We make end-of-line equipment for small breweries and drinks fillers, and sell it through dealers.
Their customers still stack cans by hand, so we need a palletizing collaborative robot arm on its own pedestal, with a can gripper.

1. Payload 20 kg, gripper included. Reach 1854 mm, from the shoulder axis to the last axis.
2. The gripper takes 18 full aluminium cans at once, three by six. A can is 66 mm across, 168 mm high and 530 g. Along one long side of the group it may need a lane of 15 mm at most; the other side is free. A missing can must not drop the rest.
3. It fills a 1200 x 800 mm pallet whose long side is 450 mm from the robot's centre, from a deck at 150 mm to a load height of 1500 mm.
4. It lifts full load at full reach at 2 m/s, and repeats within ±0.5 mm.
5. It works beside people, to ISO 10218 and ISO/TS 15066. If power or air fails, arm and cans stay up. A trapped person can be freed.
6. The arm is sealed to IP54; floors are wet and hosed.
7. Dealers also fit other tools, at any tilt, on an ISO 9409-1-50-4-M6 face.
8. Our existing cabinet supplies 48 V at 50 A (80 A for three seconds), separate 48 V stop-circuit lines and CAN. Air is 6 bar in an 8 mm hose.
9. The arm alone weighs 100 kg at most. The base covers no more than 450 x 450 mm of floor.
10. Gears last 10,000 running hours. A dealer's fitter can change a joint with hand tools.
11. We plan 800 a year, at a making cost under €15,000 without the cabinet.
12. We have turning, milling, welding, sheet metal and assembly in house, and regular suppliers of castings, forgings, extrusions, mouldings, rubber, coatings, electronics and drives.

# The design

**A jointed arm on a small floor**

A gantry would have to straddle a 1200 x 800 mm pallet with a 1500 mm load, which a 450 mm base cannot do. A four-axis palletizer with parallel rods fits the floor, but its tool always points down and its rods close like scissors beside people. Six rotary axes allow any tilt.

The links are 1000, 716 and 138 mm, which add up to 1854 mm. The upper arm lies 227 mm beside the base axis and the forearm 28 mm, so 199 − 73 − 55 = 71 mm stays free between their tubes. The elbow can therefore fold 160° either way.

The shoulder axis stands 1315 mm above the floor. With the gripper down on the bottom layer, the wrist is at 150 + 168 + 125 + 120 = 563 mm, and the reach is √(1716² − 752²) + 138 = 1680 mm. At the top layer it is about 1800 mm. The farthest can group is centred some 1220 mm out.

**880 N·m at the shoulder**

The worst lever to the tool face is 1.716 + √(0.138² + 0.120²) = 1.90 m, so the payload asks 20 x 9.81 x 1.90 = 373 N·m. The arm's own weight adds an estimated 507 N·m. The total is 880 N·m, with about 300 at the elbow and 46 at the first wrist.

Each joint holds its own motor, gear and brake round a hollow shaft. Planetary gears are cheaper, but three arc minutes of lash is 1.7 mm at 1.9 m, against ±0.5 mm allowed. Strain wave gears it is, with a second encoder on each output.

| | Base, shoulder | Elbow | Wrists |
|---|---|---|---|
| Needed, N·m | 880 | 300 | 46 |
| Gear rating, N·m | 969 | 382 | 87 |
| Motor x ratio x 0.75, N·m | 1044 | 387 | 105 |
| Brake x ratio, N·m | 2040 | 1200 | 150 |

The needs are for a load centred at the tool face. This gripper's full 16.5 kg, even if centred 209 mm beyond it, asks less of shoulder and elbow, and about 68 N·m of the first wrist. The 75 % efficiency is an assumption. The base lifts nothing, but its output bearing takes the 880 N·m as tilt, against 1800 allowed.

The stock hollow gear of the shoulder's size is 240 mm across and would swell the joint well beyond its 200 mm barrel. We have a unit built round the standard gear set instead, 190 mm across. No screws can pass its bearing, so 24 M6 come from the cap's side through a shelf in the housing.

**Three joint sizes for the cost aim**

Base and shoulder are one module, and the three wrists another. At 800 arms a year that makes 1600 large and 2400 wrist housings. They are gravity die cast in A356 round sand cores, because the cap's lugs overhang the room inside and a steel core could not draw. Seats and threads are machined afterwards. The foot and the elbow bend are cast the same way.

The links could be castings too, but long thin ones need large tools. Drawn 6061 tube, 146 x 5 and 110 x 4 mm, is sawn and welded to turned ends. At the shoulder's 1404 N·m peak the upper tube sees 1404 / 75.5 cm³ = 19 MPa, and at the elbow's 802 N·m the forearm sees 802 / 34.1 cm³ = 24 MPa, against a yield of about 110 MPa beside the welds. The seams' fatigue over 10,000 hours has yet to be worked out.

**Couplings a dealer can open**

Bolted flanges would stand out from the barrels. Each coupling is a spigot in a socket, drawn tight by radial screws and set in angle by a pin. The large one holds 24 x 10 kN x 0.15 x 0.089 m = 3200 N·m of twist by friction, and about 2/π of that, 2000 N·m, in bending, against 1404. The forearm's is the tightest, with 16 x 10 kN x 0.15 x 0.059 m x 2/π = 900 N·m against 802. Brakes that stop a moving arm can bring more, up to about 2040 N·m in the shoulder and 1200 in the elbow, so what then reaches gears, couplings and floor anchors must be worked out before release. A silicone band covers the screws and rolls back for service. Lip seals close the turning gaps, and O-rings the moulded PC-ABS caps.

**Power through a turning joint**

Lifting at 2 m/s takes 880 x 1.08 rad/s = 950 W. With gear loss and 3 x 47² x 0.02 = 133 W in the windings at 47 A, that is (950 / 0.75 + 133) / 48 = 29 A of the cabinet's 50.

The wires run inside. In the large joints they twist freely over about 190 mm between two rubber bushes. Four AWG14 wires a pole run as far as the elbow, and three AWG20 beyond it, behind a 15 A fuse. One drive board serves base, shoulder and elbow; a copper plate and four aluminium posts carry its heat into the end shield.

The air hose cannot follow. In the wrists, 8 mm of hose and 4.6 mm of wires do not fit a 12 mm bore. It runs outside on swivelling holders, to a block on the back of the last wrist.

**Stopping, holding and letting go**

The brakes are spring-applied and fed from the stop-circuit lines, so they close whatever the software does. To free someone, the cabinet must feed those lines from a standby battery, and the chosen joint's board opens its brake with the motor's windings shorted. The loaded shoulder should then sink at about 4° a second, an estimate still to be tested. Someone pinned beneath would bear 880 / 1.90 = 460 N at the tool, and more nearer the shoulder.

**Eighteen cans and a 15 mm lane**

Magnets do not hold aluminium, and clamps need room on both sides. Each can gets a 60 mm suction cup that seals round its rim. At only 0.3 bar of vacuum, a 54 mm rim holds 69 N against the can's 5.2 N. A 1 mm restrictor in each cup limits what an open one draws. The suction valve is open without current, and a non-return valve keeps the vacuum if air fails. Past a restrictor alone, the open cup of a missing can would let it go in seconds. So each cup also has a feeler valve, which a can's lid holds open and which stays shut over a gap. Its feeler reaches 37 mm, so that it shuts only 1.6 mm after the lip has left the rim. At 25 mm it would shut with the bellows still squeezed 10 mm. As the arm rose, the trapped air would thin by some 0.2 bar and lift the can off the pallet again, with 0.2 / 0.3 x 69 = 46 N. Bellows squeezed quite flat would raise the 37 mm feeler by some 26 mm, and fitting and channel leave it under 25 mm, spring included. If it struck the end, it would press on the can's lid with the cup's pull, so the cup's maker has yet to confirm its travel. Against a can's weight and the feeler's 2 N spring, (5.2 + 2) / 69 x 0.3 = 0.03 bar is enough, so nine tenths of the 0.3 bar may leak off before a can falls. How long that takes is to be tested. The price is that the vacuum switch cannot tell an empty cup from a full one, so a way to notice a dropped can is still to be found.

Vacuum channels are milled into a 14 mm aluminium plate under a screwed cover. One side guide is a close fence whose flared lip ends 13.1 mm outside the cans. The other stands off on a 15 mm strip to gather a loose group. Gripper and cans come to 16.5 kg.

**A pedestal for wet floors**

Painted steel would chip and rust under the hose, so the pedestal is welded 304 stainless. Its 200 x 5 mm square column tilts 880 N·m x 1.066 m / EI = 0.2 mrad, or 0.4 mm at the tool. The anchors stand 330 mm apart, 467 mm over the diagonal. With the arm over a corner, the worst one carries 1404 / 0.467 = 3.0 kN. The top is faced and drilled after welding, which would otherwise pull it out of flat.

**From bench to floor**

Each joint is built on the bench: stator, gear with rotor, output flange, end shield, brake, encoders, board and its length of wiring. The arm then goes up from the foot, and each joint is plugged in as it lands. Caps close last, followed by gripper and hose. For service, the fitter props the arm beyond the joint, opens the caps, rolls back two bands, takes out the radial screws and unplugs the wiring; for the last wrist, gripper and tool flange come off first.

**Check against the brief**

1. Reach: met, at 1854 mm. Payload: met by calculation. The shoulder gear runs at 91 % of its rating on an estimated arm weight, so the arm has to be weighed, and the gear's maker has yet to confirm the special unit.
2. Cans: number met, lane met at 13.1 mm. Holding with cans missing is to be tested, and so is letting go, of standing and of hanging cans. The feeler's travel has yet to be confirmed.
3. Pallet: reach met at bottom and top. Clearance of elbow and hose over a full load is to be tested.
4. Lifting speed: met by calculation, at 29 A. Repeatability: to be tested.
5. Safety standards: missed at 2 m/s, where the load alone carries ½ x 20 x 2² = 40 J and ISO/TS 15066 allows a chest under 2 J; the rest to be tested. Holding without power: met, as every brake exceeds its load and the suction valve stays open. Holding without air, also with a can absent, and freeing a person: to be tested, but freeing is missed with someone underneath.
6. IP54: to be tested.
7. Tool face: met. Any tilt holds for the bare arm; this gripper leaves the second wrist about half its range.
8. Supply: met but for the standby battery, with the controller sharing the current among the axes.
9. Arm about 85 kg by estimate, base 400 x 400 mm: met.
10. Gear life: met by calculation. The shoulder is the worst, at 10,000 x (969 / 880)³ = 13,400 h at 2000 rpm, or some 11,100 h at the 2400 rpm of its top speed. That is with the arm always stretched out; a pallet's far corner asks about 650 N·m. Joint change: met in layout; the time is to be tested.
11. Cost: not costed. Suppliers' prices and our own work have to be added up against the €15,000, the special gear unit included. Shared modules, one large drive board, drawn tube links and permanent-mould castings serve it.

Two more weak spots remain. Travel is limited by software alone, without hard stops. At the end of the base's turn the air hose bends to an estimated 26 to 31 mm radius where 40 is advised, so it needs a flex test.

To be done next. The model below has none of it yet, and all four hold up its release:

1. Add a safety scanner that slows the arm near people, to a speed still to be measured. It costs output. Where it can see round a full pallet, and how the cabinet watches the speed safely, have to be worked out.
2. Give the cabinet its standby battery, able to drive the shoulder slowly upward while a button is held. At 4° a second that takes 880 x 0.07 / 0.75 + 133 = 215 W. The motor rail is kept dead after a stop, so a safe way to feed it from the battery has to be worked out.
3. Fit hard stops to base, shoulder and elbow, the base's where the hose still keeps 40 mm. At 120° a second the load alone brings ½ x 20 x (2.09 x 1.90)² = 158 J to the base's or shoulder's stop, so lugs, buffers and the base's angle have to be worked out.
4. Work out what the brakes bring to gears, couplings and floor anchors when they stop a moving arm. The forearm's coupling holds 900 N·m against up to about 1200, so the elbow may need a weaker brake: 7 N·m would bring about 840, and still hold the 300 needed.

design.py (build123d, millimetres) builds the pieces and their assembly, and ends with product, the parts list, where each made piece names the folder of its shop programs. Its other words: bodies: what moves as one, the first standing still; joins: how the copies of a body hold; joints: a tree, each at 0 in the pose drawn; couples: gears, screws, belts and cables; order: each copy with the way it comes from, and how far; show: about six seconds of the product at work; stands: false if it is held, hung or bolted down; mounted: what a wall, door or bench holds; yearly: how many are made in a year; spec: the ratings, loads, sizes and flows of such a product; drives: what moves each axis; tools: tool points with their payload; unit: two parts of one bought reducer or screw; harnesses: wires and cables with their ends, holds and runs, cut to length. Part 1 of 4:

FILE: design.py
"""Six-axis palletizing collaborative arm, 20 kg and 1854 mm, on its pedestal, with a vacuum gripper for drink cans."""
import math
from collections import defaultdict
from types import SimpleNamespace as Sizes

from build123d import *


# ---- Skeleton and pose
PEDESTAL_H = 1100
SHOULDER_H = 215  # mounting face to axis 2
UPPER_ARM = 1000  # axis 2 to axis 3
FOREARM = 716  # axis 3 to axis 4
WRIST_SIDE = 166  # axis 5 beside axis 1
TOOL_REACH = 120  # axis 5 to the tool face
SWING, LIFT, FOLD, TILT, GRIPPER_TURN = -57, 17, -146, 90, 11
PITCH = -LIFT - FOLD  # keeps the tool upright
TRAVEL, ELBOW_TRAVEL = 175, 160  # each way from the stretched, upright arm

# ---- Fits and threads
GAP = 2  # between two links
SLIP = 0.02  # on the radius of a spigot: the middle of H7/g6
BOND, STATOR_BOND = 0.025, 0.06  # on the radius of a glued seat; round a stack of laminations
RACE_TIGHT, RACE_SLIP = 0.005, 0.005  # on the radius of a bearing's k5 or N6 seat; of a g5 seat, which slides
LEAD_IN = 0.5
TAP_OVER = 2.5  # pitches past a through hole
THREAD_PITCH = {3: 0.5, 4: 0.7, 5: 0.8, 6: 1, 8: 1.25, 10: 1.5}
TAP_DRILL = {3: 2.5, 4: 3.3, 5: 4.2, 6: 5, 8: 6.8, 10: 8.5}
CLEARANCE = {3: 3.4, 4: 4.5, 5: 5.5, 6: 6.6, 8: 9, 10: 11}
CAP_HEAD = {3: (5.5, 2.5), 4: (7, 3), 5: (8.5, 4), 6: (10, 5), 8: (13, 6), 10: (16, 8)}  # ISO 4762: head, key
SUNK_KEY = {3: 2, 4: 2.5, 6: 4}  # ISO 10642
SUNK_HEAD, SUNK_BELOW = 2.24, 0.4  # head in diameters; its face under a round surface
DOWEL_L, DOWEL_SEAT = {4: 10, 6: 12, 8: 20}, {4: 7, 6: 7, 8: 10}  # ISO 2338: length, and the part of it in the first piece
DIAMOND, DIAMOND_PLAY = (0.36, 0.64), 0.03  # a diamond pin's rhombus, half across and half along its lands, in diameters; its play over the lands
DIAMOND_TIGHT = 0.008  # on the radius of its p6 shank
G18 = Sizes(d=9.73, pitch=0.907, drill=8.8)  # ISO 228 G1/8
G14 = Sizes(d=13.16, pitch=1.337, drill=11.8)  # ISO 228 G1/4

# ---- Couplings: a spigot in a socket, with radial screws under a rubber band
# The fit is H7/g6. The screws draw the socket's wall onto the spigot, 10 kN each (M4: 4.4 kN), so that friction carries the joint's peak torque. A pin in a keyway sets the angle.
BIG = Sizes(name="Large", r=97, bore=89, play=0.025, deep=18, wall=12, m=6, screw=20, count=24)
ARM_END = Sizes(name="Upper arm", r=77, bore=70, play=0.02, deep=18, wall=12, m=6, screw=20, count=16)
BEND_IN = Sizes(name="Elbow", r=86, bore=79, play=0.02, deep=18, wall=12, m=6, screw=20, count=16)
BEND_OUT = Sizes(name="Forearm", r=66, bore=59, play=0.02, deep=18, wall=12, m=6, screw=20, count=16)
SMALL = Sizes(name="Wrist", r=56, bore=49.5, play=0.02, deep=12, wall=10, m=4, screw=16, count=12)
KEY_D, KEY_L, KEY_PROUD, KEY_Z = 4, 8, 2, 4.5  # ISO 2338; its axis lies KEY_Z inside the socket
KEYWAY_W, KEYWAY_DEEP, KEYWAY_L, KEYWAY_CORNER = 4.02, 3.6, 7.5, 1.6
BAND_T, SLIDE_RING_T, SLIDE_RING_PLAY, SLIDE_RING_OVER = 2.5, 1.5, 0.4, 1
BAND_STRETCH = 0.02  # a band's bore is moulded this much under its seat

# ---- Hollow strain wave units with crossed roller output bearing
# In N m: rated at 2000 rpm, the limit of the average load, the repeated peak, and the tilting moment that the bearing carries without end.
# The stock hollow unit 58 is 240 across, wider than the barrel. Base and shoulder have a unit built to order round the size 58 cup gear set, with a bored wave generator.
# Its seat lies 81 behind the output face: 10 of output web, 46 of cup, and the circular spline, 25 wide, which is turned from 195 to the case's 190 and tapped on its own 175 circle.
# The output ring runs round the cup, which needs 154, on two rows of slim crossed rollers (each: 160 x 186 x 13, pitch circle 172, C 23.3 kN, C0 44.9 kN).
# These leave no room for screws through the case, so it is "tapped": its screws come from the cap's side, and "flange" is what they grip of the housing's shelf.
GEAR_58 = Sizes(kind="cup gear set 58 in a two-row hollow unit built to order", ratio=120, rated=969, average=1547, peak=2236, tilt=1800, grams=(7500, 5100, 810),
                d=190, tapped=True, flange=11, pcd=175, count=24, m=6, screw=25, body=164, depth=4, nose=81,
                length=87, bore=40, shaft=50, out_d=170, out_l=55, out_pcd=135, out_m=8, out_screw=20, out_thread=10, dowel=6, in_d=70, in_l=8.6, in_pcd=61, in_m=4)
GEAR_40 = Sizes(kind="high-torque hollow unit 40", ratio=120, rated=382, average=586, peak=802, tilt=849, grams=(5200, 1540, 660),
                d=170, tapped=False, flange=14, pcd=158, count=12, m=6, screw=25, body=140, depth=40, nose=30,
                length=78, bore=46, shaft=55, out_d=118, out_l=27.7, out_pcd=88, out_m=8, out_screw=20, out_thread=16, dowel=6, in_d=70, in_l=7.6, in_pcd=61, in_m=4)
GEAR_25 = Sizes(kind="high-torque hollow unit 25", ratio=100, rated=87, average=140, peak=204, tilt=258, grams=(1380, 420, 200),
                d=110, tapped=False, flange=9, pcd=102, count=12, m=4, screw=16, body=90, depth=27.5, nose=21,
                length=54.5, bore=29, shaft=35, out_d=76, out_l=18.7, out_pcd=57, out_m=4, out_screw=12, out_thread=8, dowel=4, in_d=42, in_l=5.6, in_pcd=35.5, in_m=3)
OUT_SCREWS, IN_SCREWS = 12, 6
OUT_PILOT, GEAR_PILOT = 3, 10  # lengths that centre the output flange and the unit
SPOT_FACE_D, SPOT_FACE_DEEP = 11, 1  # in the shelf, under the screws of a tapped unit
SEAL_STEP, SEAL_BELOW = 1, 0.5  # the shoulder that stops the lip seal; its face inside the mouth

# ---- Motor, rear bearing, brake, encoders and drive board. Base, shoulder and elbow share all but motor, end shield and brake
ARM_DRIVE = Sizes(name="Arm", slots=24, poles=28, collar=5,
                  bearing=(40, 52, 7), shoulder=44, hub=38, flats=36.5, ring_seat=36, shaft_bore=33,
                  tube=30, tube_bore=22, tube_seat=27, tube_bearing=(25, 32, 4),
                  m=4, shield_screw=16, brake_h=17, brake_screw=25,
                  ring_d=48, reader_d=62, reader_pcd=56, pillar=32, pillar_pcd=122, pillar_angles=(270,), board_r=68, board_hole=32)
LARGE_DRIVE = Sizes(**vars(ARM_DRIVE), stator=150, air=116, rotor_bore=98, rim=3, winding=7.5, shield_r=85, shield_pcd=161,
                    brake_nm=17, brake_d=112, brake_pcd=102, brake_grams=(860, 125))
ELBOW_DRIVE = Sizes(**vars(ARM_DRIVE), stator=115, air=87, rotor_bore=72, rim=2.8, winding=6.5, shield_r=69, shield_pcd=126,
                    brake_nm=10, brake_d=94, brake_pcd=84, brake_grams=(560, 90))
WRIST_DRIVE = Sizes(name="Wrist", stator=85, air=63, rotor_bore=51, rim=2.2, winding=5.5, slots=18, poles=20, collar=3,
                    bearing=(25, 37, 7), shoulder=28, hub=24, flats=23, ring_seat=22.5, shaft_bore=19.5,
                    tube=18, tube_bore=12, tube_seat=16.5, tube_bearing=(15, 21, 4),
                    shield_r=51, shield_pcd=94, m=3, shield_screw=14,
                    brake_nm=1.5, brake_d=64, brake_h=12, brake_pcd=56, brake_screw=20, brake_grams=(185, 30),
                    ring_d=32, reader_d=46, reader_pcd=40, pillar=27, pillar_pcd=76, pillar_angles=(30, 150, 270), board_r=44, board_hole=21)
AIR_GAP, MAGNET_OVER, STATOR_STEP = 0.6, 2, 1.5
LIGHTENING_PCD, LIGHTENING_D = 70, 22
SHIELD_T, SHIELD_SPIGOT, BEARING_PROUD, BEARING_LIP, WAVE_T = 8, 6, 1.5, 3, 1
BRAKE_SPIGOT, BRAKE_RECESS, DISC_FLOAT = 1.2, 2.5, 1.5  # the shield centres the brake, and the brake the reader; the disc slides on the shaft's flats
MAGNET_RING_T = 4  # each ring's track is its whole rim; it is bonded against a shoulder with medium retaining compound, and can be drawn off again
END_FLOAT = 0.8  # the gear locates shaft and tube, within 0.6 of the reader's stack: the rings have this room each way, and the tube slides as far in its rear bearing
READER_H, READER_SOCKET_Z, READER_THREAD = 2 * MAGNET_RING_T + 3 * END_FLOAT, 6, 4
READER_GAP, READER_SLIP = 0.5, 0.01  # from the track to the heads; in the rim of the cover
ENCODER_COVER_T, ENCODER_COVER_LIP, ENCODER_NECK_H = 2.5, 1, 14.5
BOARD_T, BOARD_HOLE = 1.6, 3.2
PEG_HOLE, MOTOR_PEGS, BUS_PEGS = 3, (19.4, 51.8), (3.85, -25.2)  # pegs of the Mega-Fit motor header and of the tool board's Micro-Fit
POWER_HEADERS, POWER_PEGS = (-40, 50), (3.2, 13.7)  # x of the arm board's two Mega-Fit bus headers; their pegs, from the middle of the pins
LUG_ANGLE, SHIELD_ANGLE, BRAKE_ANGLE, READER_ANGLE = 45, 15, 0, 0
MOTOR_LEAD_ANGLE, BRAKE_LEAD_ANGLE, ENCODER_ANGLE = 90, 205, 300
WRIST_BUS_ANGLE = 315  # the fused header that feeds the wrists from the elbow
BUSH_L, BUSH_LIP, BUSH_RIM, BUSH_SLIT, BUSH_TIGHT, BUSH_BARB, BUSH_GRIP = 10, 1.5, 3.5, 1, 0.25, 0.6, 0.92
BRIDGE_PITCH, BRIDGE_Y = 38, 33  # the arm board's three half bridges
HEAT_T, HEAT_EDGE, HEAT_CUT_OUT = 4, 21, (44, 44)  # the plate over its bosses; y of its straight edge; width and y of the cut-out
HEAT_BOSS_D, HEAT_END_Y = 6.5, 26  # the board is screwed to a boss on each side of each half bridge; the outer two stand nearer the plate's edge
HEAT_POST_D, HEAT_POST_R, HEAT_POST_ANGLES = 12, 62.5, (50, 63, 117, 130)
GAP_PAD, GAP_PAD_T, GAP_PAD_FITTED = (30, 18), 1.5, 1.2  # the bosses' height alone sets the squeeze; a pad takes up to 110 N, which bows the board 0.05 between two screws
HEAT_FACE, HEAT_POST_L = HEAT_T - GAP_PAD_FITTED, ARM_DRIVE.pillar - HEAT_T

# ---- The bus through the arm: wires for each pole of the motor rail, and the whole bundle's diameter
# A Mega-Fit contact takes 20 A, and 16 A in a full housing: 64 A a pole behind the 50 A fuse. Its crimps are too large for CAN and the stop rails, which have a plug of their own.
HEAVY_BUS = Sizes(plugs=("Mega-Fit 2x4", "Micro-Fit 2x2"), pairs=4, wire="AWG14", d=8.5)
LIGHT_BUS = Sizes(plugs=("Micro-Fit 2x5",), pairs=3, wire="AWG20", d=4.6)

# ---- Caps
CAP_WALL, CAP_LIP, RING_W, RING_T, RING_SEAT = 2.4, 1.5, 8, 2.5, 2
REGISTER, REGISTER_WALL, REGISTER_PLAY = 6, 3, 0.2  # the bore that centres the cap's lip
CORD, CORD_Z, CORD_GROOVE, CORD_GROOVE_W = 2.5, 2.7, 1.7, 3.2  # O-ring: its middle under the rim; its groove in that bore, deep and wide
LUG_R, LUG_H, LUG_CLEAR, WELL_D, WELL_FLOOR, WELL_WEB = 4, 14, 2.5, 6, 2, 3.5
PEG_L, PEG_BEAD, RING_TIGHT = 6, 0.45, 0.4


def joint_size(**sizes):
    """Heights in a joint, from the axis of its branch toward its cap."""
    j = Sizes(**sizes)
    j.seat = j.gear.nose - j.mouth
    j.input = j.gear.length - j.mouth
    j.rotor_z = j.input + j.drive.collar
    j.stack_z = j.rotor_z + MAGNET_OVER
    j.hub = j.drive.collar + j.stack + 2 * MAGNET_OVER
    j.shield_z = j.stack_z + j.stack + j.drive.winding + 2
    j.bearing_z = j.shield_z - BEARING_PROUD
    j.brake_z = j.shield_z + SHIELD_T
    j.brake_top = j.brake_z + j.drive.brake_h
    j.reader_z = j.brake_top - BRAKE_RECESS
    j.motor_ring_z = j.reader_z + END_FLOAT
    j.output_ring_z = j.motor_ring_z + MAGNET_RING_T + END_FLOAT
    j.cover_z = j.reader_z + READER_H
    j.board_z = j.brake_z + j.drive.pillar
    j.tube_l = j.mouth + j.web + j.cover_z + j.drive.tube_bearing[2]
    j.mouth_r = j.gear.d / 2 + 0.5
    j.seal_r, j.seal_w = j.mouth_r + SEAL_STEP, j.land - 2
    j.register_r = j.r - REGISTER_WALL
    j.gear_thread = j.gear.screw - j.gear.flange + 2
    j.gear_heads = j.seat + (j.gear.flange if j.gear.tapped else -j.gear.flange)
    j.shelf = j.gear_heads + SPOT_FACE_DEEP if j.gear.tapped else j.seat + j.gear_thread + 6
    return j


# A joint's rated torque is its gear's, and its motor gives more than that through the gear, whose efficiency is 75 %. Base and shoulder peak at the controller's limit, the others at their gear's.
# Each motor is wound for 39 V between lines at the joint's top speed, in base and shoulder for 42.5 V; the rest of the rail drives its current.
LARGE = joint_size(name="Large", r=100, wall=6, mouth=104, top=104, cap=126, ring=84, branch=121, blend=4, socket=BIG, spigot=BIG, collar=91.5, land=8, web=12,
                   gear=GEAR_58, drive=LARGE_DRIVE, stack=35, motor_nm=11.6, amps=56, milliohms=40, awg=14, motor_grams=(1225, 840, 815), hub_screw=50, rated=GEAR_58.rated, peak=1404, speed=120, bus=HEAVY_BUS)
ELBOW = joint_size(name="Elbow", r=89, wall=5.5, mouth=94, top=84, cap=114, ring=74, branch=110, blend=4, socket=ARM_END, spigot=BEND_IN, collar=81.5, land=8, web=10,
                   gear=GEAR_40, drive=ELBOW_DRIVE, stack=25, motor_nm=4.3, amps=23, milliohms=130, awg=16, motor_grams=(549, 370, 367), hub_screw=40, rated=380, peak=GEAR_40.peak, speed=120, bus=LIGHT_BUS)
WRIST = joint_size(name="Wrist", r=59, wall=4.5, mouth=63, top=61, cap=86, ring=49, branch=73, blend=3, socket=SMALL, spigot=SMALL, collar=52, land=6, web=6,
                   gear=GEAR_25, drive=WRIST_DRIVE, stack=13, motor_nm=1.4, amps=9.2, milliohms=400, awg=18, motor_grams=(164, 168, 120), hub_screw=25, rated=87, peak=GEAR_25.peak, speed=180, bus=LIGHT_BUS)

# ---- Links
ARM_SIDE = LARGE.branch + GAP + LARGE.mouth  # upper arm beside axis 1
WRIST_STEP = WRIST.branch + GAP + WRIST.mouth  # from one wrist axis to the next but one
BEND_RISE = ARM_SIDE - (WRIST_SIDE - WRIST_STEP) - ELBOW.mouth - GAP  # forearm axis to the bend's face on axis 3
BEND_RUN = 122  # axis 3 to the bend's face on the forearm
BEND_THROAT, BEND_WALL, BEND_RUN_OUT = 16.5, 6, 3.5
BEND_ROWS = [(0, 193.5, 88.5), (10, 196, 88), (20, 204, 87.5), (30, 215, 86), (40, 219, 84), (50, 212, 81), (60, 192, 77.5), (70, 173, 74), (80, 160, 71),
             (90, 153.5, 68.5)]  # angle about the throat, distance to the crown, half width
UPPER_L = UPPER_ARM - LARGE.branch - ELBOW.branch
UPPER_R, UPPER_WALL, UPPER_FLARES = 73, 5, (95, 45)
FORE_L = FOREARM - BEND_RUN - WRIST.branch
FORE_R, FORE_WALL, FORE_FLARES = 55, 4, (40, 40)
WELD_NECK, BACKING_L, BACKING_WALL, BACKING_PLAY = 20, 12, 4, 0.15  # from a flare to its seam; the lip that centres the drawn tube and backs the weld
BRACKET_W, BRACKET_T, BRACKET_FOOT, BRACKET_LEG, BRACKET_HOLE, BRACKET_TIE = 10, 2, 18, 24, 5, 16
BRACKET_WAIST = 1.5, 4  # notches for the tie: deep, long
BRACKET_SEAT = 4.5  # its screw, from the spigot's bore

# ---- Foot and pedestal
FOOT_R, FOOT_RIM, FOOT_FLARE = 120, 14, 55
FOOT_H = SHOULDER_H - LARGE.mouth - GAP
FOOT_PCD, FOOT_BOLTS, FOOT_POCKET, FOOT_DOWEL, FOOT_DOWEL_ANGLE = 218, 6, 18, 8, -60
FOOT_SLOT = 12, 8.02  # takes the second dowel, whatever the error of their pitch
INLET_TURN, INLET_Z, INLET_X, INLET_FACE = -38, 54, 95, 60
INLET_THREAD, INLET_FLANGE, INLET_FLANGE_T, INLET_PCD, INLET_MOUTH = 40, 44, 4, 48, 25  # M40 flange receptacle
INLET_PLUG_D, INLET_PLUG_L, INLET_MATED = 46, 94, 16
INLET_BORE, INLET_TAIL, INLET_BOSS, INLET_SCREW_THREAD = 36, 13, 58, 9  # a boss inside the wall takes its tail and screws
EARTH_ANGLE, EARTH_R, EARTH_Z = 60, 80, 40
COLUMN, COLUMN_WALL, COLUMN_CORNER = 200, 5, 10
FLOOR_PLATE, FLOOR_T, FLOOR_CORNER, ANCHOR_PITCH, ANCHOR_HOLE, DUCT_HOLE = 400, 15, 15, 330, 18, 80
TOP_PLATE, TOP_T = 280, 19
TOP_FACING, TOP_UNFACED, HAND_HOLE = 1, 160, 120  # it is faced after welding, but for the rim of its hand hole
COLUMN_H = PEDESTAL_H - FLOOR_T - TOP_T
GUSSET_W, GUSSET_H, GUSSET_T, GUSSET_TIP = 95, 520, 8, 12
GUSSET_CORNERS = [(GUSSET_TIP, 0), (GUSSET_W, 0), (GUSSET_W, GUSSET_TIP), (GUSSET_TIP, GUSSET_H), (0, GUSSET_H), (0, GUSSET_TIP)]
CABLE_GLAND = Sizes(name="Cable", m=25, bore=15, flats=29, length=25, y=-65, z=1030, entry=83)
HOSE_GLAND = Sizes(name="Hose", m=16, bore=8, flats=20, length=20, y=0, z=930, entry=147)
GLAND_PITCH, GLAND_THREAD, TAIL = 1.5, 6, 40
HATCH_AT, HATCH_D = (52, 115), 56  # cable and hose are fished out of two openings low in the column's back, which a gland plate covers
GLAND_PLATE, GLAND_PLATE_T, GLAND_PLATE_CORNER, GLAND_PLATE_SCREWS = (72, 160), 5, 6, (52, 140)

# ---- Tool end; the face is ISO 9409-1-50-4-M6
TOOL_PCD, TOOL_PILOT, TOOL_RECESS, TOOL_DOWEL, TOOL_BOSS = 50, 63, 31.5, 6, 6
TOOL_PLATE, TOOL_SPIGOT, TOOL_LID_PCD, TOOL_LID_SCREWS = 6, 2, 101, 8
TOOL_H = TOOL_REACH - WRIST.mouth - GAP - TOOL_PLATE - TOOL_BOSS
TOOL_ROOM, TOOL_LEDGE, TOOL_LEDGE_Z = 45.5, 36, 20
TOOL_BOARD_R, TOOL_BOARD_PCD = 44, 79
TOOL_PORT_Z, TOOL_FLAT, TOOL_FACE = 31, 54.5, 22.5
SOCKET_ANGLE, BUTTON_ANGLE = 270, 180
SOCKET_PROUD = 3.6  # the socket is turned, half a turn either way, until its key points the plug at the ejector, and locked by a nut
LOCK_NUT_D = 16  # thread diameter, major
LOCK_NUT_AF = 19  # width across flats
LOCK_NUT_H = 2.8  # height

# ---- Gripper
CAN_D, CAN_H, CAN_LID, CAN_RIM, CAN_TAB = 66, 168, 4, 54, (24, 13, 1)
CAN_PITCH, CANS_X, CANS_Y = 67, 3, 6
ADAPTER_D, ADAPTER_H, ADAPTER_WEB, ADAPTER_BORE, ADAPTER_BOLTS = 90, 58, 9, 62, (66, 38)
# The right guide is the fence that the cans line up on, and takes a lane of 15 in the layer. The left one stands off on a strip, and gathers a loose group. Both lips flare outward.
GUIDE_L, GUIDE_H, GUIDE_T, GUIDE_PITCH, GUIDE_CORNER, GUIDE_STRIP_T = 390, 160, 4, 155, 10, 15
GUIDE_LIP, GUIDE_FLARE, GUIDE_BEND, GUIDE_THREAD = 28, 15, 6, 14
MANIFOLD_W, MANIFOLD_L, MANIFOLD_T, MANIFOLD_CORNER, MANIFOLD_THREAD = 204, 406, 14, 6, 10.5
CHANNEL_W, CHANNEL_DEEP, GASKET_BRIDGE_Y = 12, 5.5, CAN_PITCH
COVER_W, COVER_L, COVER_T = 190, 390, 6
RECESS_W, RECESS_DEEP, GASKET_W, GASKET_T = 24, 1.4, 23, 2  # the foam is squeezed 30 %
COVER_SCREWS = [(x, y) for x in (-85, -33, 33, 85) for y in (-184, -120, 120, 184)] + [(x, y) for x in (-85, 85) for y in (-40, 40)]
CORNER_SCREWS = [(x, y) for x, y in COVER_SCREWS if (abs(x), abs(y)) == max(COVER_SCREWS)]
CORNER_BOSS_D, CORNER_BOSS_H = 20, 16
SUPPLY_Y = -CAN_PITCH  # regulator and ejector stand in line across the cover
EJECTOR_X, EJECTOR_W, EJECTOR_L, EJECTOR_H, EJECTOR_EARS, EJECTOR_INLET = -50, 40, 64, 50, 76, 24
EJECTOR_PORTS = [(18, 14, -90), (0, 35, -90), (-18, 14, 90)]  # one for each row of cups: y, z, and the turn of its elbow
ROW_PORTS = [(-CAN_PITCH, 100, -100), (0, 100, -160), (CAN_PITCH, -134, 180)]  # in the cover: x, y, and the turn of its elbow
PUSH_IN_6 = Sizes(g=G14, tube=6, thread=7, flats=16, hex_h=5.5, d=12.8, h=14.5, reach=21, collar=2.5, depth=17, bore=4.2)  # supply elbows
PUSH_IN_8 = Sizes(g=G18, tube=8, thread=6, flats=13, hex_h=5, d=15, h=15, reach=23.5, collar=2.5, depth=18.5, bore=5.6)  # vacuum elbows
REGULATOR_X, REGULATOR_W, REGULATOR_H, REGULATOR_EARS, REGULATOR_KNOB = CAN_PITCH, 28, 36, 38, (24, 58)
SWITCH_AT, SWITCH_W, SWITCH_H = (CAN_PITCH, -10), 30, 42
CUP_D, CUP_H, CUP_NECK, CUP_WALL, CUP_POST, CUP_FOLD, CUP_HEX, CUP_HEX_H, CUP_THREAD = 60, 43, 9, 3.2, 12, 55.2, 17, 6, 9.5
CUP_LIP, CUP_OVER_RIM = 1, 1.6  # the lip seals round the can's rim, clear of its tab
CUP_BORE, RESTRICTOR_D, RESTRICTOR_L = 6, 1, 2  # should its feeler stick, an open cup draws 7.5 L/min at most: with 17 open, the last can still hangs on 0.3 bar
FEELER_D, FEELER_L, FEELER_DISC = 2, 37, (5.5, 1)  # a can's tab lifts the disc off the restrictor; an empty cup stays shut
FEELER_LIFT = 1.6  # with the lip just on the rim: the valve must not shut before the lip leaves the can, or the cup sucks itself fast

# ---- Outside hose
AIR_HOSE, HOSE_D, HOLDER_EYE, STRAP_W, STRAP_T, SADDLE_H = 8, 19.5, 18, 40, 2, 8
HOLDERS_UPPER, HOLDER_FORE = (260, 545), 205  # from axis 2; from axis 3
TWIN_ANGLE = 205  # the first strap's second saddle, under the arm
CLIP_ANGLE, CLIP_Z, CLIP_LEAN, CLIP_W, CLIP_T, CLIP_REACH, CLIP_LOOP = 135, -19, 15, 12, 1.8, 12.5, 6.3  # P-clip on the turret's back
CLIP_LINER_R, CLIP_LINER_W = 7.1, 14.4
# The conduit ends at a block on the back of wrist 3, on axis 5, where it clears the forearm in every pose; the gripper's own tube plugs into its side
BLOCK, BLOCK_SUNK, BLOCK_BACK, BLOCK_HEEL, BLOCK_TOE, BLOCK_FOOT, BLOCK_SLOPE, BLOCK_ROUND = 32, 1.5, 42, 9, 7, 6, 60, 6.5
BLOCK_Z, BLOCK_SCREWS, BLOCK_INLET, BLOCK_OUTLET, BLOCK_THREAD, BLOCK_WAY, ACCESSORY_THREAD = -5, 18, 17, (-30, 14), 8, 14, 10.5

UP, DOWN = (Align.CENTER, Align.CENTER, Align.MIN), (Align.CENTER, Align.CENTER, Align.MAX)


# ---- Features that many pieces share
def section(*corners):
    """Half section through corners (r, z). A third figure chamfers that corner; a negative one rounds it."""
    with BuildSketch(Plane.XZ) as half:
        Polygon(*[corner[:2] for corner in corners], align=None)
        for r, z, size in (corner for corner in corners if len(corner) == 3):
            vertex = half.vertices().sort_by_distance((r, z, 0))[0]
            chamfer(vertex, size) if size > 0 else fillet(vertex, -size)
    return half.sketch


def ring(inner, outer, height):
    with BuildPart() as part:
        with BuildSketch():
            Circle(outer)
            Circle(inner, mode=Mode.SUBTRACT)
        extrude(amount=height)
    return part.part


def circle_of(pcd, count, z=0, start=0, flip=False):
    """Places on a bolt circle; their z points up, or down if flipped."""
    return [Rot(0, 0, start + 360 * k / count) * Pos(pcd / 2, 0, z) * Rot(180 * flip, 0, 0) for k in range(count)]


def radial(angle, r, z):
    """A place on a round wall; its z points outward."""
    return Rot(0, 0, angle) * Pos(r, 0, z) * Rot(0, 90, 0)


def coupling_screws(c, r):
    """Places of a coupling's screws, from the socket's face, whose z points out of the socket."""
    return [radial(360 * (k + 0.5) / c.count, r, -c.deep / 2) for k in range(c.count)]


def key_seat(c):
    """Where the key pin leaves the spigot, from the socket's face."""
    return radial(180, c.bore, -KEY_Z)


def drill(places, d, depth):
    with Locations(*places):
        Cylinder(d / 2, depth, align=DOWN, mode=Mode.SUBTRACT)


def tap(places, m, depth):
    """Blind threads, drilled two pitches deeper."""
    drill(places, m, depth)
    drill(places, TAP_DRILL[m], depth + 2 * THREAD_PITCH[m])


def countersink(places, m, depth, below=0):
    rim, hole, over = SUNK_HEAD * m / 2 + below, CLEARANCE[m] / 2, 1
    with BuildPart(mode=Mode.PRIVATE) as cutter:
        revolve(section((0, over), (rim + over, over), (hole, hole - rim), (hole, -depth), (0, -depth)), Axis.Z)
    add([place * cutter.part for place in places], mode=Mode.SUBTRACT)


def socket_holes(c, face):
    countersink([face * p for p in coupling_screws(c, c.r)], c.m, c.r - c.bore + 1, SUNK_BELOW)
    with BuildSketch(mode=Mode.PRIVATE) as keyway:
        RectangleRounded(2 * KEYWAY_DEEP, KEYWAY_W, KEYWAY_CORNER)
    extrude(face * Pos(-c.bore, 0, 0) * keyway.sketch, amount=-KEYWAY_L, mode=Mode.SUBTRACT)


def bore_socket(c, face, run_out=1):
    with BuildPart(mode=Mode.PRIVATE) as bore:
        revolve(section((0, 0), (c.bore + LEAD_IN, 0), (c.bore, -LEAD_IN), (c.bore, -c.deep - run_out), (0, -c.deep - run_out)), Axis.Z)
    add(face * bore.part, mode=Mode.SUBTRACT)
    socket_holes(c, face)


def branch_face(j):
    return Pos(j.branch, 0, 0) * Rot(0, 90, 0) * Rot(0, 0, 180)  # its x points to the cap


def gear_screws(g, z):
    """Their z points to the heads. Those of a tapped unit stand between the cap's lugs and the shield's bosses."""
    return circle_of(g.pcd, g.count, z, 180 / g.count) if g.tapped else circle_of(g.pcd, g.count, z, flip=True)


def output_dowel(g, z=0, flip=True):
    return circle_of((g.out_pcd + g.out_d) / 2, 1, z, 180 / OUT_SCREWS, flip)


def accessory_holes(j):
    """M5 threads in a housing's back for the holders of a hose."""
    if j is WRIST:
        return [radial(180, j.r, BLOCK_Z) * place for place in block_screws(0)]
    return [radial(CLIP_ANGLE, j.r, CLIP_Z)] if j is LARGE else []


def dowel_room(d):
    """Depth of the blind hole that shuts a dowel in."""
    return DOWEL_L[d] - DOWEL_SEAT[d] + 0.5


# ---- Joint housings
def housing_skin(j, stock=0):
    """Barrel and branch; stock lengthens their three ends."""
    with BuildPart() as skin:
        with Locations((0, 0, -j.mouth - stock)):
            Cylinder(j.r, j.mouth + j.top + 2 * stock, align=UP, rotation=(0, 0, 180))
        with BuildSketch(Plane((0, 0, 0), x_dir=(0, 0, 1), z_dir=(1, 0, 0))):
            Circle(j.socket.r)
        extrude(amount=j.branch + stock)
        fillet(skin.edges().filter_by(GeomType.BSPLINE), j.blend)
    return skin.part


def housing_room(j, stock=0):
    """The cored inside: the room round the motor sleeve, the branch, and the relief round the gear."""
    g, d, c = j.gear, j.drive, j.socket
    gear_end, sleeve_top = j.seat + g.depth + 2, j.shield_z + (-2 if j is WRIST else stock)
    sleeve, shelf = max(d.stator / 2 + 6, g.body / 2 + 7 if j is WRIST else 0), j.shelf
    if j is LARGE:  # only the gear's end cover lies behind its seat, so the sleeve stands straight on the shelf
        floor, casing, relief = shelf, [(sleeve, shelf, -4)], [(g.body / 2 - stock, gear_end - stock)]
    else:
        floor = sleeve_top if j is WRIST else gear_end + 8
        casing = [(g.body / 2 + 7, shelf + 8, -4)] + ([(g.body / 2 + 7, floor), (sleeve, floor, -3)] if j is ELBOW else [])
        relief = [(g.body / 2 - stock, j.seat + GEAR_PILOT - stock), (g.body / 2 + 1.5, j.seat + GEAR_PILOT + 1.5, -2), (g.body / 2 + 1.5, gear_end, -2)]
    with BuildPart() as room:
        revolve(section((0, floor), (j.r - j.wall, floor, -2), (j.r - j.wall, j.top + stock), (0, j.top + stock)), Axis.Z)
        with BuildSketch(Plane.YZ):
            Circle(c.bore + 1.5)
        extrude(amount=j.branch - c.deep - 1)
        revolve(section((0, -j.mouth), (j.r - 0.5, -j.mouth), (j.r - 0.5, shelf), *casing, (sleeve, sleeve_top), (0, sleeve_top)), Axis.Z, mode=Mode.SUBTRACT)
        drill(circle_of(d.shield_pcd, 4, j.shield_z + stock, SHIELD_ANGLE), 2 * d.m + 2, j.shield_z + stock - floor + 1)  # bosses for the end shield
        with BuildSketch(Plane.XY.offset(j.top - REGISTER + stock)):  # lugs for the cap
            with PolarLocations(j.ring + 10, 4, LUG_ANGLE):
                SlotCenterToCenter(20, 2 * LUG_R)
        extrude(amount=-LUG_H - stock, mode=Mode.SUBTRACT)
        neck = d.stator / 2 - STATOR_STEP - stock
        revolve(section((0, -j.mouth - stock), (j.mouth_r - stock, -j.mouth - stock), (j.mouth_r - stock, j.seat - stock), (g.body / 2 - stock, j.seat - stock),
                        *relief, (neck, relief[-1][1]),
                        (neck, j.stack_z + stock), (d.stator / 2 + STATOR_BOND - stock, j.stack_z + stock), (d.stator / 2 + STATOR_BOND - stock, j.shield_z + 5), (0, j.shield_z + 5)), Axis.Z)
    return room.part


def housing(j):
    with BuildPart() as part:
        add(housing_skin(j))
        add(housing_room(j), mode=Mode.SUBTRACT)
        bore_socket(j.socket, branch_face(j))
        r, groove = j.register_r, [j.top - CORD_Z + side * CORD_GROOVE_W / 2 for side in (1, -1)]
        revolve(section((0, j.top), (r + LEAD_IN, j.top), (r, j.top - LEAD_IN), (r, groove[0]), (r + CORD_GROOVE, groove[0]), (r + CORD_GROOVE, groove[1]), (r, groove[1]),
                        (r, j.top - REGISTER), (0, j.top - REGISTER)), Axis.Z, mode=Mode.SUBTRACT)
        drill([Pos(0, 0, -j.mouth) * Rot(180, 0, 0)], 2 * j.seal_r, SEAL_BELOW + j.seal_w)
        for r, z in ((j.seal_r, -j.mouth), (j.gear.body / 2, j.seat)):  # lead-ins for seal and gear
            with Locations((0, 0, z)):
                Cone(r + LEAD_IN, r, LEAD_IN, align=UP, mode=Mode.SUBTRACT)
        if j.gear.tapped:
            drill(gear_screws(j.gear, j.shield_z), SPOT_FACE_D, j.shield_z - j.gear_heads)
            drill(gear_screws(j.gear, j.gear_heads), CLEARANCE[j.gear.m], j.gear.flange)
        else:
            tap(gear_screws(j.gear, j.seat), j.gear.m, j.gear_thread)
        tap(circle_of(j.drive.shield_pcd, 4, j.shield_z, SHIELD_ANGLE), j.drive.m, j.drive.shield_screw - SHIELD_T + 2)
        tap(circle_of(2 * j.ring, 4, j.top - REGISTER, LUG_ANGLE), 3, 8)
        for hole in accessory_holes(j):
            tap([hole], 5, ACCESSORY_THREAD)
    return part.part


def make_large_housing():
    return housing(LARGE)


def make_elbow_housing():
    return housing(ELBOW)


def make_wrist_housing():
    return housing(WRIST)


# ---- Output flanges
def flange_section(j):
    g, c = j.gear, j.spigot
    bore, pilot, end = j.drive.tube_seat / 2 + BOND, g.out_d / 2 + SLIP, -GAP - c.deep
    relief = max(g.body, g.out_d) / 2 + 1
    return section((bore, -j.web, LEAD_IN), (bore, 0), (pilot, 0), (pilot, OUT_PILOT, LEAD_IN), (relief, OUT_PILOT), (relief, j.land), (j.collar, j.land, 1),
                   (j.collar, -GAP), (c.bore - c.play, -GAP), (c.bore - c.play, end, 1), (c.bore - c.wall, end, LEAD_IN), (c.bore - c.wall, -j.web, -2))


def flange(j):
    g, c = j.gear, j.spigot
    with BuildPart() as part:
        revolve(flange_section(j), Axis.Z)
        drill(circle_of(g.out_pcd, OUT_SCREWS), CLEARANCE[g.out_m], j.web)
        drill(output_dowel(g, flip=False), g.dowel, dowel_room(g.dowel))
        tap([Pos(0, 0, -GAP) * p for p in coupling_screws(c, c.bore)], c.m, c.wall + TAP_OVER * THREAD_PITCH[c.m])
        drill([Pos(0, 0, -GAP) * key_seat(c)], KEY_D, KEY_L - KEY_PROUD)
    return part.part


def make_large_flange():
    return flange(LARGE)


def make_elbow_flange():
    return flange(ELBOW)


def make_wrist_flange():
    return flange(WRIST)


# ---- Rotor shafts
def shaft_section(j, stock=0):
    """stock: what is left on the bearing's seat for grinding."""
    g, d = j.gear, j.drive
    race = d.bearing[0] / 2 + RACE_TIGHT + stock
    seat, journal, pilot = d.rotor_bore / 2 - BOND, j.bearing_z - j.input, g.bore / 2 - SLIP
    step, end, nose = j.motor_ring_z - j.input, j.motor_ring_z + MAGNET_RING_T - j.input, d.ring_seat / 2 - BOND
    return section((pilot - 2.5, -3), (pilot, -3, LEAD_IN), (pilot, 0), (seat + 2.5, 0, LEAD_IN), (seat + 2.5, d.collar), (seat, d.collar), (seat, j.hub, LEAD_IN),
                   (d.shoulder / 2, j.hub), (d.shoulder / 2, journal), (race, journal), (race, journal + d.bearing[2] - 1 - 2 * stock),
                   (d.hub / 2 - SLIP, journal + d.bearing[2]), (d.hub / 2 - SLIP, step), (nose, step), (nose, end, 0.3),
                   (d.shaft_bore / 2, end), (d.shaft_bore / 2, j.hub - 4), (pilot - 2.5, j.hub - 8))


def lightening_holes(j, z):
    return circle_of(LIGHTENING_PCD, IN_SCREWS, z, 180 / IN_SCREWS) if j is LARGE else []


def rotor_shaft(j):
    d = j.drive
    with BuildPart() as part:
        revolve(shaft_section(j), Axis.Z)
        drill(circle_of(j.gear.in_pcd, IN_SCREWS, j.hub), CLEARANCE[j.gear.in_m], j.hub)
        for hole in lightening_holes(j, j.hub):
            drill([hole], LIGHTENING_D, j.hub)
        with Locations(*circle_of(d.flats + 4, 2, j.bearing_z + d.bearing[2] - j.input)):  # two flats drive the brake hub
            Box(4, d.hub, 2 * d.brake_h, align=UP, mode=Mode.SUBTRACT)
    return part.part


def make_large_rotor_shaft():
    return rotor_shaft(LARGE)


def make_elbow_rotor_shaft():
    return rotor_shaft(ELBOW)


def make_wrist_rotor_shaft():
    return rotor_shaft(WRIST)


# ---- End shields: centred in the stator's bore, they carry bearing, brake and board
NOTCH_W, LEAD_NOTCH_W = 14, 20


def shield_section(d):
    spigot, inside, seat = d.stator / 2 + STATOR_BOND - SLIP, d.stator / 2 - d.rim + 0.5, d.bearing[1] / 2
    floor = d.bearing[2] - BEARING_PROUD + WAVE_T
    return section((seat - BEARING_LIP, SHIELD_T), (d.shield_r, SHIELD_T, LEAD_IN), (d.shield_r, 0), (spigot, 0), (spigot, -SHIELD_SPIGOT, LEAD_IN), (inside, -SHIELD_SPIGOT), (inside, 0),
                   (seat, 0, LEAD_IN), (seat, floor), (seat - BEARING_LIP, floor))


def shield_notches(j):
    """Angle, innermost radius and width: one for the motor's leads, and four that pass the cap's lugs."""
    d, root = j.drive, j.ring - LUG_R - LUG_CLEAR
    return [(MOTOR_LEAD_ANGLE, d.brake_d / 2, NOTCH_W if j is WRIST else LEAD_NOTCH_W)] + [(LUG_ANGLE + 90 * k, root, NOTCH_W) for k in range(4)]


def pillars(d, z):
    return [Rot(0, 0, angle) * Pos(d.pillar_pcd / 2, 0, z) for angle in d.pillar_angles]


def heat_posts(d, z):
    return [Rot(0, 0, angle) * Pos(HEAT_POST_R, 0, z) for angle in HEAT_POST_ANGLES if d is not WRIST_DRIVE]


def end_shield(j):
    d = j.drive
    with BuildPart() as part:
        revolve(shield_section(d), Axis.Z)
        drill(circle_of(d.shield_pcd, 4, SHIELD_T, SHIELD_ANGLE), CLEARANCE[d.m], SHIELD_T)
        drill(circle_of(d.brake_pcd, 3, SHIELD_T, BRAKE_ANGLE), d.m, SHIELD_T)
        drill(pillars(d, SHIELD_T) + heat_posts(d, SHIELD_T), 3, SHIELD_T)
        with BuildSketch():
            for angle, r, width in shield_notches(j):
                with PolarLocations(r + 30, 1, angle):
                    SlotOverall(60, width)
        extrude(amount=2 * SHIELD_T, both=True, mode=Mode.SUBTRACT)
    return part.part


def make_large_end_shield():
    return end_shield(LARGE)


def make_elbow_end_shield():
    return end_shield(ELBOW)


def make_wrist_end_shield():
    return end_shield(WRIST)


# ---- The heat of an arm board's transistors goes through three gap pads, a copper plate and four posts into end shield and housing
def heat_outline():
    width, y = HEAT_CUT_OUT
    with BuildSketch() as outline:
        Circle(HEAT_POST_R + HEAT_POST_D / 2)
        with Locations((0, HEAT_EDGE)):
            Rectangle(2 * HEAT_POST_R, HEAT_POST_R, align=(Align.CENTER, Align.MIN), mode=Mode.INTERSECT)
        with Locations((0, y)):  # way for the motor's leads and the pins of their header
            RectangleRounded(width, HEAT_POST_R, 3, align=(Align.CENTER, Align.MIN), mode=Mode.SUBTRACT)
    return outline.sketch


def heat_bosses(z):
    return [Pos(k * BRIDGE_PITCH, y, z) for k, y in ((-1.5, HEAT_END_Y), (-0.5, BRIDGE_Y), (0.5, BRIDGE_Y), (1.5, HEAT_END_Y))]


def make_heat_plate():
    with BuildPart() as part:
        extrude(heat_outline(), amount=HEAT_FACE)
        with Locations(*heat_bosses(HEAT_FACE)):
            Cylinder(HEAT_BOSS_D / 2, GAP_PAD_FITTED, align=UP)
        drill(heat_bosses(HEAT_T), 3, HEAT_T)
        countersink(heat_posts(ARM_DRIVE, HEAT_FACE), 3, HEAT_FACE)
    return part.part


def heat_post_section():
    return section((CLEARANCE[3] / 2, 0), (HEAT_POST_D / 2, 0), (HEAT_POST_D / 2, HEAT_POST_L), (CLEARANCE[3] / 2, HEAT_POST_L))


def make_heat_post():
    with BuildPart() as part:
        revolve(heat_post_section(), Axis.Z)
    return part.part


def make_gap_pad():
    with BuildPart() as part:
        Box(*GAP_PAD, GAP_PAD_T, align=UP)
    return part.part


# ---- Cable tubes and their bushes
def tube_section(j):
    """From the output end: the seat in the flange, the shank, the seat of the encoder ring, and the journal that floats in the rear bearing."""
    d, foot = j.drive, j.mouth + j.web
    bore, seat, shank, race = d.tube_bore / 2, d.tube_seat / 2, d.tube / 2, d.tube_bearing[0] / 2 - RACE_SLIP
    return section((bore, 0, LEAD_IN), (seat, 0, 0.3), (seat, j.web), (shank, j.web), (shank, foot + j.output_ring_z), (seat - BOND, foot + j.output_ring_z),
                   (seat - BOND, foot + j.cover_z - END_FLOAT), (race, foot + j.cover_z - END_FLOAT), (race, j.tube_l, 0.3), (bore, j.tube_l, LEAD_IN))


def cable_tube(j):
    with BuildPart() as part:
        revolve(tube_section(j), Axis.Z)
    return part.part


def make_large_cable_tube():
    return cable_tube(LARGE)


def make_elbow_cable_tube():
    return cable_tube(ELBOW)


def make_wrist_cable_tube():
    return cable_tube(WRIST)


def cable_bush(j):
    """Slit, to go round the laid bus; its bore presses it shut, and two barbs hold it there. One turns with the tube, one stays in the encoder cover."""
    tube, lip, bore = j.drive.tube_bore / 2, j.drive.tube_bore / 2 + BUSH_RIM, BUSH_GRIP * j.bus.d / 2
    r, barb = tube + BUSH_TIGHT, tube + BUSH_BARB
    with BuildPart() as part:
        revolve(section((bore, -BUSH_LIP, -1), (lip, -BUSH_LIP), (lip, 0), (r, 0), (r, 2), (barb, 2.5), (r, 5.5), (barb, 6), (tube - LEAD_IN, BUSH_L),
                        (bore + 2, BUSH_L), (bore, BUSH_L / 2)), Axis.Z)
        Box(lip + 1, BUSH_SLIT, 3 * BUSH_L, align=(Align.MIN, Align.CENTER, Align.CENTER), mode=Mode.SUBTRACT)
    return part.part


def make_large_cable_bush():
    return cable_bush(LARGE)


def make_elbow_cable_bush():
    return cable_bush(ELBOW)


def make_wrist_cable_bush():
    return cable_bush(WRIST)


# ---- Encoder covers: centred on the reader, they carry the bearing of the cable tube, and reach through the board to hold the bus
def encoder_cover_section(d):
    _, outside, width = d.tube_bearing
    seat, rim, bore = outside / 2 - RACE_TIGHT, d.reader_d / 2 + READER_SLIP, d.tube_bore / 2
    return section((seat, 0, 0.3), (rim, 0), (rim, -ENCODER_COVER_LIP, 0.3), (rim + 2, -ENCODER_COVER_LIP), (rim + 2, ENCODER_COVER_T, LEAD_IN),
                   (outside / 2 + 2, ENCODER_COVER_T), (outside / 2 + 2, width + 2, LEAD_IN), (bore + 2.5, width + 2), (bore + 2.5, ENCODER_NECK_H, LEAD_IN),
                   (bore, ENCODER_NECK_H, LEAD_IN), (bore, width + END_FLOAT), (seat - 1, width + END_FLOAT), (seat - 1, width), (seat, width))


def reader_screws(d, z):
    return circle_of(d.reader_pcd, 3, z, READER_ANGLE)


def encoder_cover(d):
    with BuildPart() as part:
        revolve(encoder_cover_section(d), Axis.Z)
        countersink(reader_screws(d, ENCODER_COVER_T), 3, ENCODER_COVER_T)
    return part.part


def make_arm_encoder_cover():
    return encoder_cover(ARM_DRIVE)


def make_wrist_encoder_cover():
    return encoder_cover(WRIST_DRIVE)


# ---- Caps, and the rings that plug and hide their screw wells
WELL_DRAFT = math.tan(math.radians(0.7))


def cap_skin(j):
    h, lip = j.cap - j.top - 0.5, j.register_r - REGISTER_PLAY
    seat = h - RING_SEAT
    with BuildPart() as skin:
        revolve(section((0, 0.5 - REGISTER), (lip - 0.7, 0.5 - REGISTER), (lip - 0.04, 2 - REGISTER), (lip, 0), (j.r, 0), (j.r - 0.3, 0.3 * h, -8),
                        (j.ring + RING_W / 2 + 1, seat), (j.ring - RING_W / 2, seat), (j.ring - RING_W / 2 - 0.1, h), (0, h)), Axis.Z)
    return skin.part


def cap_wells(j):
    deep = j.cap - j.top + REGISTER - WELL_FLOOR
    with BuildPart() as wells:
        with Locations(*circle_of(2 * j.ring, 4, WELL_FLOOR - REGISTER, LUG_ANGLE)):
            Cone(WELL_D / 2, WELL_D / 2 + deep * WELL_DRAFT, deep, align=UP)
            Cylinder(CLEARANCE[3] / 2, WELL_FLOOR, align=DOWN)
    return wells.part

def cap(j):
    h, inner = j.cap - j.top - 0.5, j.register_r - REGISTER_PLAY - CAP_LIP
    under = h - RING_SEAT - CAP_WALL
    with BuildPart() as part:
        add(cap_skin(j))
        revolve(section((0, -REGISTER), (inner + 0.1, -REGISTER), (inner - 0.2, 0.42 * h, -3), (j.ring + RING_W / 2 - 0.5, under, -1), (j.ring - RING_W / 2 - CAP_WALL, under),
                        (j.ring - RING_W / 2 - CAP_WALL - 1, h - CAP_WALL, -1), (0, h - CAP_WALL)), Axis.Z, mode=Mode.SUBTRACT)
        boss = WELL_D / 2 + 1.3
        for place in circle_of(2 * j.ring, 4, -REGISTER, LUG_ANGLE):  # screw wells
            with Locations(place):
                Cone(boss, boss + (under + 1 + REGISTER) * WELL_DRAFT, under + 1 + REGISTER, align=UP)
            if j is WRIST:  # the well stands so near the wall that a web joins them
                with BuildSketch(place * Pos((boss + inner - j.ring) / 2 - 0.3, 0, 0.5)):
                    Rectangle(inner - j.ring - boss + 1.4, WELL_WEB)
                extrude(amount=under + REGISTER - 3, taper=-0.7)
        add(cap_wells(j), mode=Mode.SUBTRACT)
    return part.part


def make_large_cap():
    return cap(LARGE)


def make_elbow_cap():
    return cap(ELBOW)


def make_wrist_cap():
    return cap(WRIST)


def cap_ring(j):
    well, bore = WELL_D / 2 + (j.cap - j.top - PEG_L) * WELL_DRAFT, j.ring - RING_W / 2 - RING_TIGHT
    with BuildPart() as peg:  # its bead seals the screw's well
        revolve(section((0, 0), (well, 0), (well, -2), (well + PEG_BEAD, -2.8), (well + PEG_BEAD, -3.4), (well - LEAD_IN, -PEG_L), (0, -PEG_L)), Axis.Z)
    with BuildPart() as part:
        revolve(section((bore, 0), (j.ring + RING_W / 2 + 0.5, 0), (j.ring + RING_W / 2 - 0.5, RING_T, -1.5), (bore + 0.1, RING_T, -0.5)), Axis.Z)
        with Locations(*circle_of(2 * j.ring, 4, 0, LUG_ANGLE)):
            add(peg.part)
    return part.part


def make_large_cap_ring():
    return cap_ring(LARGE)


def make_elbow_cap_ring():
    return cap_ring(ELBOW)


def make_wrist_cap_ring():
    return cap_ring(WRIST)


# ---- Bands and slide rings; z = 0 is the socket's face
def band(c):
    bore, rebate, low, high = c.r * (1 - BAND_STRETCH), c.r + SLIDE_RING_OVER, 1.2 - c.deep, SLIDE_RING_T - 0.1
    with BuildPart() as part:
        revolve(section((bore, low), (c.r + BAND_T, low, -0.8), (c.r + BAND_T, high, -0.8), (rebate, high), (rebate, 0), (bore, 0)), Axis.Z)
    return part.part


def make_large_band():
    return band(BIG)


def make_upper_arm_band():
    return band(ARM_END)


def make_elbow_band():
    return band(BEND_IN)


def make_forearm_band():
    return band(BEND_OUT)


def make_wrist_band():
    return band(SMALL)


def slide_ring(j):
    return ring(j.collar + SLIDE_RING_PLAY, j.spigot.r + SLIDE_RING_OVER, SLIDE_RING_T)


def make_large_slide_ring():
    return slide_ring(LARGE)


def make_elbow_slide_ring():
    return slide_ring(ELBOW)


def make_wrist_slide_ring():
    return slide_ring(WRIST)


# ---- Upper arm and forearm: a drawn tube between two turned flares, each with a spigot; z = 0 is the first shoulder
UPPER_TUBE = Sizes(length=UPPER_L, r=UPPER_R, wall=UPPER_WALL, flares=UPPER_FLARES, ends=(BIG, ARM_END))
FORE_TUBE = Sizes(length=FORE_L, r=FORE_R, wall=FORE_WALL, flares=FORE_FLARES, ends=(BEND_OUT, SMALL))


def link_end_section(t, end):
    """end: 0 at the root, 1 at the tip. z = 0 is its own shoulder."""
    c, flare = t.ends[end], t.flares[end]
    rim, seam, lip = c.r + BAND_T, flare + WELD_NECK, t.r - t.wall - BACKING_PLAY
    mouth, bore = c.bore - c.wall, t.r - t.wall - BACKING_WALL
    taper = [(bore, flare), (mouth, 0.6 * flare)] if mouth > bore else [(bore, 18), (mouth, 4)] if mouth < bore else []
    return section((c.bore - c.play, -c.deep, 1), (c.bore - c.play, 0), (c.r, 0), (c.r, SLIDE_RING_T), (rim, SLIDE_RING_T, LEAD_IN), (rim, 10, -30), (t.r, flare, -80),
                   (t.r, seam), (lip, seam), (lip, seam + BACKING_L, 1), (bore, seam + BACKING_L, 1), *taper, (mouth, -c.deep, LEAD_IN))


def link_seams(t):
    return t.flares[0] + WELD_NECK, t.length - t.flares[1] - WELD_NECK


def link_faces(t):
    """The faces of the two sockets that take the tube."""
    return Location(), Pos(0, 0, t.length) * Rot(180, 0, 0)


def bracket_seat(c):
    return Pos(c.bore - c.wall + BRACKET_SEAT, 0, -c.deep) * Rot(180, 0, 0)


def link_end(t, end):
    c = t.ends[end]
    with BuildPart() as part:
        revolve(link_end_section(t, end), Axis.Z)
        drill(coupling_screws(c, c.bore), c.m, c.wall + TAP_OVER * THREAD_PITCH[c.m])
        drill([key_seat(c)], KEY_D, KEY_L - KEY_PROUD)
        tap([bracket_seat(c)], 3, 8)
    return part.part


def link_tube(t):
    first, second = link_seams(t)
    with BuildPart() as part:
        with BuildSketch(Plane.XY.offset(first)):
            Circle(t.r)
            Circle(t.r - t.wall, mode=Mode.SUBTRACT)
        extrude(amount=second - first)
    return part.part


def make_upper_arm():
    return link_tube(UPPER_TUBE)


def make_upper_arm_root():
    return link_end(UPPER_TUBE, 0)


def make_upper_arm_tip():
    return link_end(UPPER_TUBE, 1)


def make_forearm():
    return link_tube(FORE_TUBE)


def make_forearm_root():
    return link_end(FORE_TUBE, 0)


def make_forearm_tip():
    return link_end(FORE_TUBE, 1)


def make_cable_bracket():
    back = BRACKET_HOLE - BRACKET_FOOT
    with BuildPart() as part:
        extrude(section((BRACKET_HOLE, 0), (BRACKET_HOLE, BRACKET_T), (back, BRACKET_T, -2 * BRACKET_T), (back, -BRACKET_LEG), (back + BRACKET_T, -BRACKET_LEG),
                        (back + BRACKET_T, 0, -BRACKET_T)), amount=BRACKET_W / 2, both=True)
        drill([Pos(0, 0, BRACKET_T)], CLEARANCE[3], BRACKET_T)
        with Locations(*[(back, side * BRACKET_W / 2, -BRACKET_TIE) for side in (1, -1)]):  # waist for the tie
            Box(4 * BRACKET_T, 2 * BRACKET_WAIST[0], BRACKET_WAIST[1], mode=Mode.SUBTRACT)
    return part.part


# ---- Elbow bend: z is axis 3, x the forearm
BEND_FACES = Pos(0, 0, BEND_RISE), Pos(BEND_RUN, 0, 0) * Rot(0, 90, 0)


def bend_body(wall=0):
    throat = Vector(BEND_RUN - BEND_OUT.deep + 1, 0, BEND_RISE - BEND_IN.deep + 1)
    with BuildPart() as body:
        for angle, crown, half_width in BEND_ROWS:
            out = Vector(-1, 0, 0).rotate(Axis.Y, -angle)
            with BuildSketch(Plane(throat + out * (crown + BEND_THROAT) / 2, x_dir=-out, z_dir=out.rotate(Axis.Y, -90))):
                with BuildLine():
                    for start in range(0, 360, 90):
                        EllipticalCenterArc((0, 0), (crown - BEND_THROAT) / 2 - wall, half_width - wall, start_angle=start, arc_size=90)
                make_face()
        loft()
    return body.part


def bend_collar(c, stock=0):
    with BuildPart() as collar:
        revolve(section((c.bore - stock, stock), (c.r, stock), (c.r, -c.deep - 6), (c.bore - stock, -c.deep - 3 + stock * 3 / (c.r - c.bore))), Axis.Z)
    return collar.part


def make_elbow_bend():
    with BuildPart() as part:
        add(bend_body())
        add(bend_body(BEND_WALL), mode=Mode.SUBTRACT)
        for c, face in zip((BEND_IN, BEND_OUT), BEND_FACES):
            add(face * bend_collar(c))
            bore_socket(c, face, BEND_RUN_OUT)
    return part.part


# ---- Foot
FOOT_ROOM = (93, 90.5)  # radius at the bottom and under the socket


def foot_bolts(z):
    return circle_of(FOOT_PCD, FOOT_BOLTS, z, 30)


def foot_dowels(z):
    return circle_of(FOOT_PCD, 2, z, FOOT_DOWEL_ANGLE)
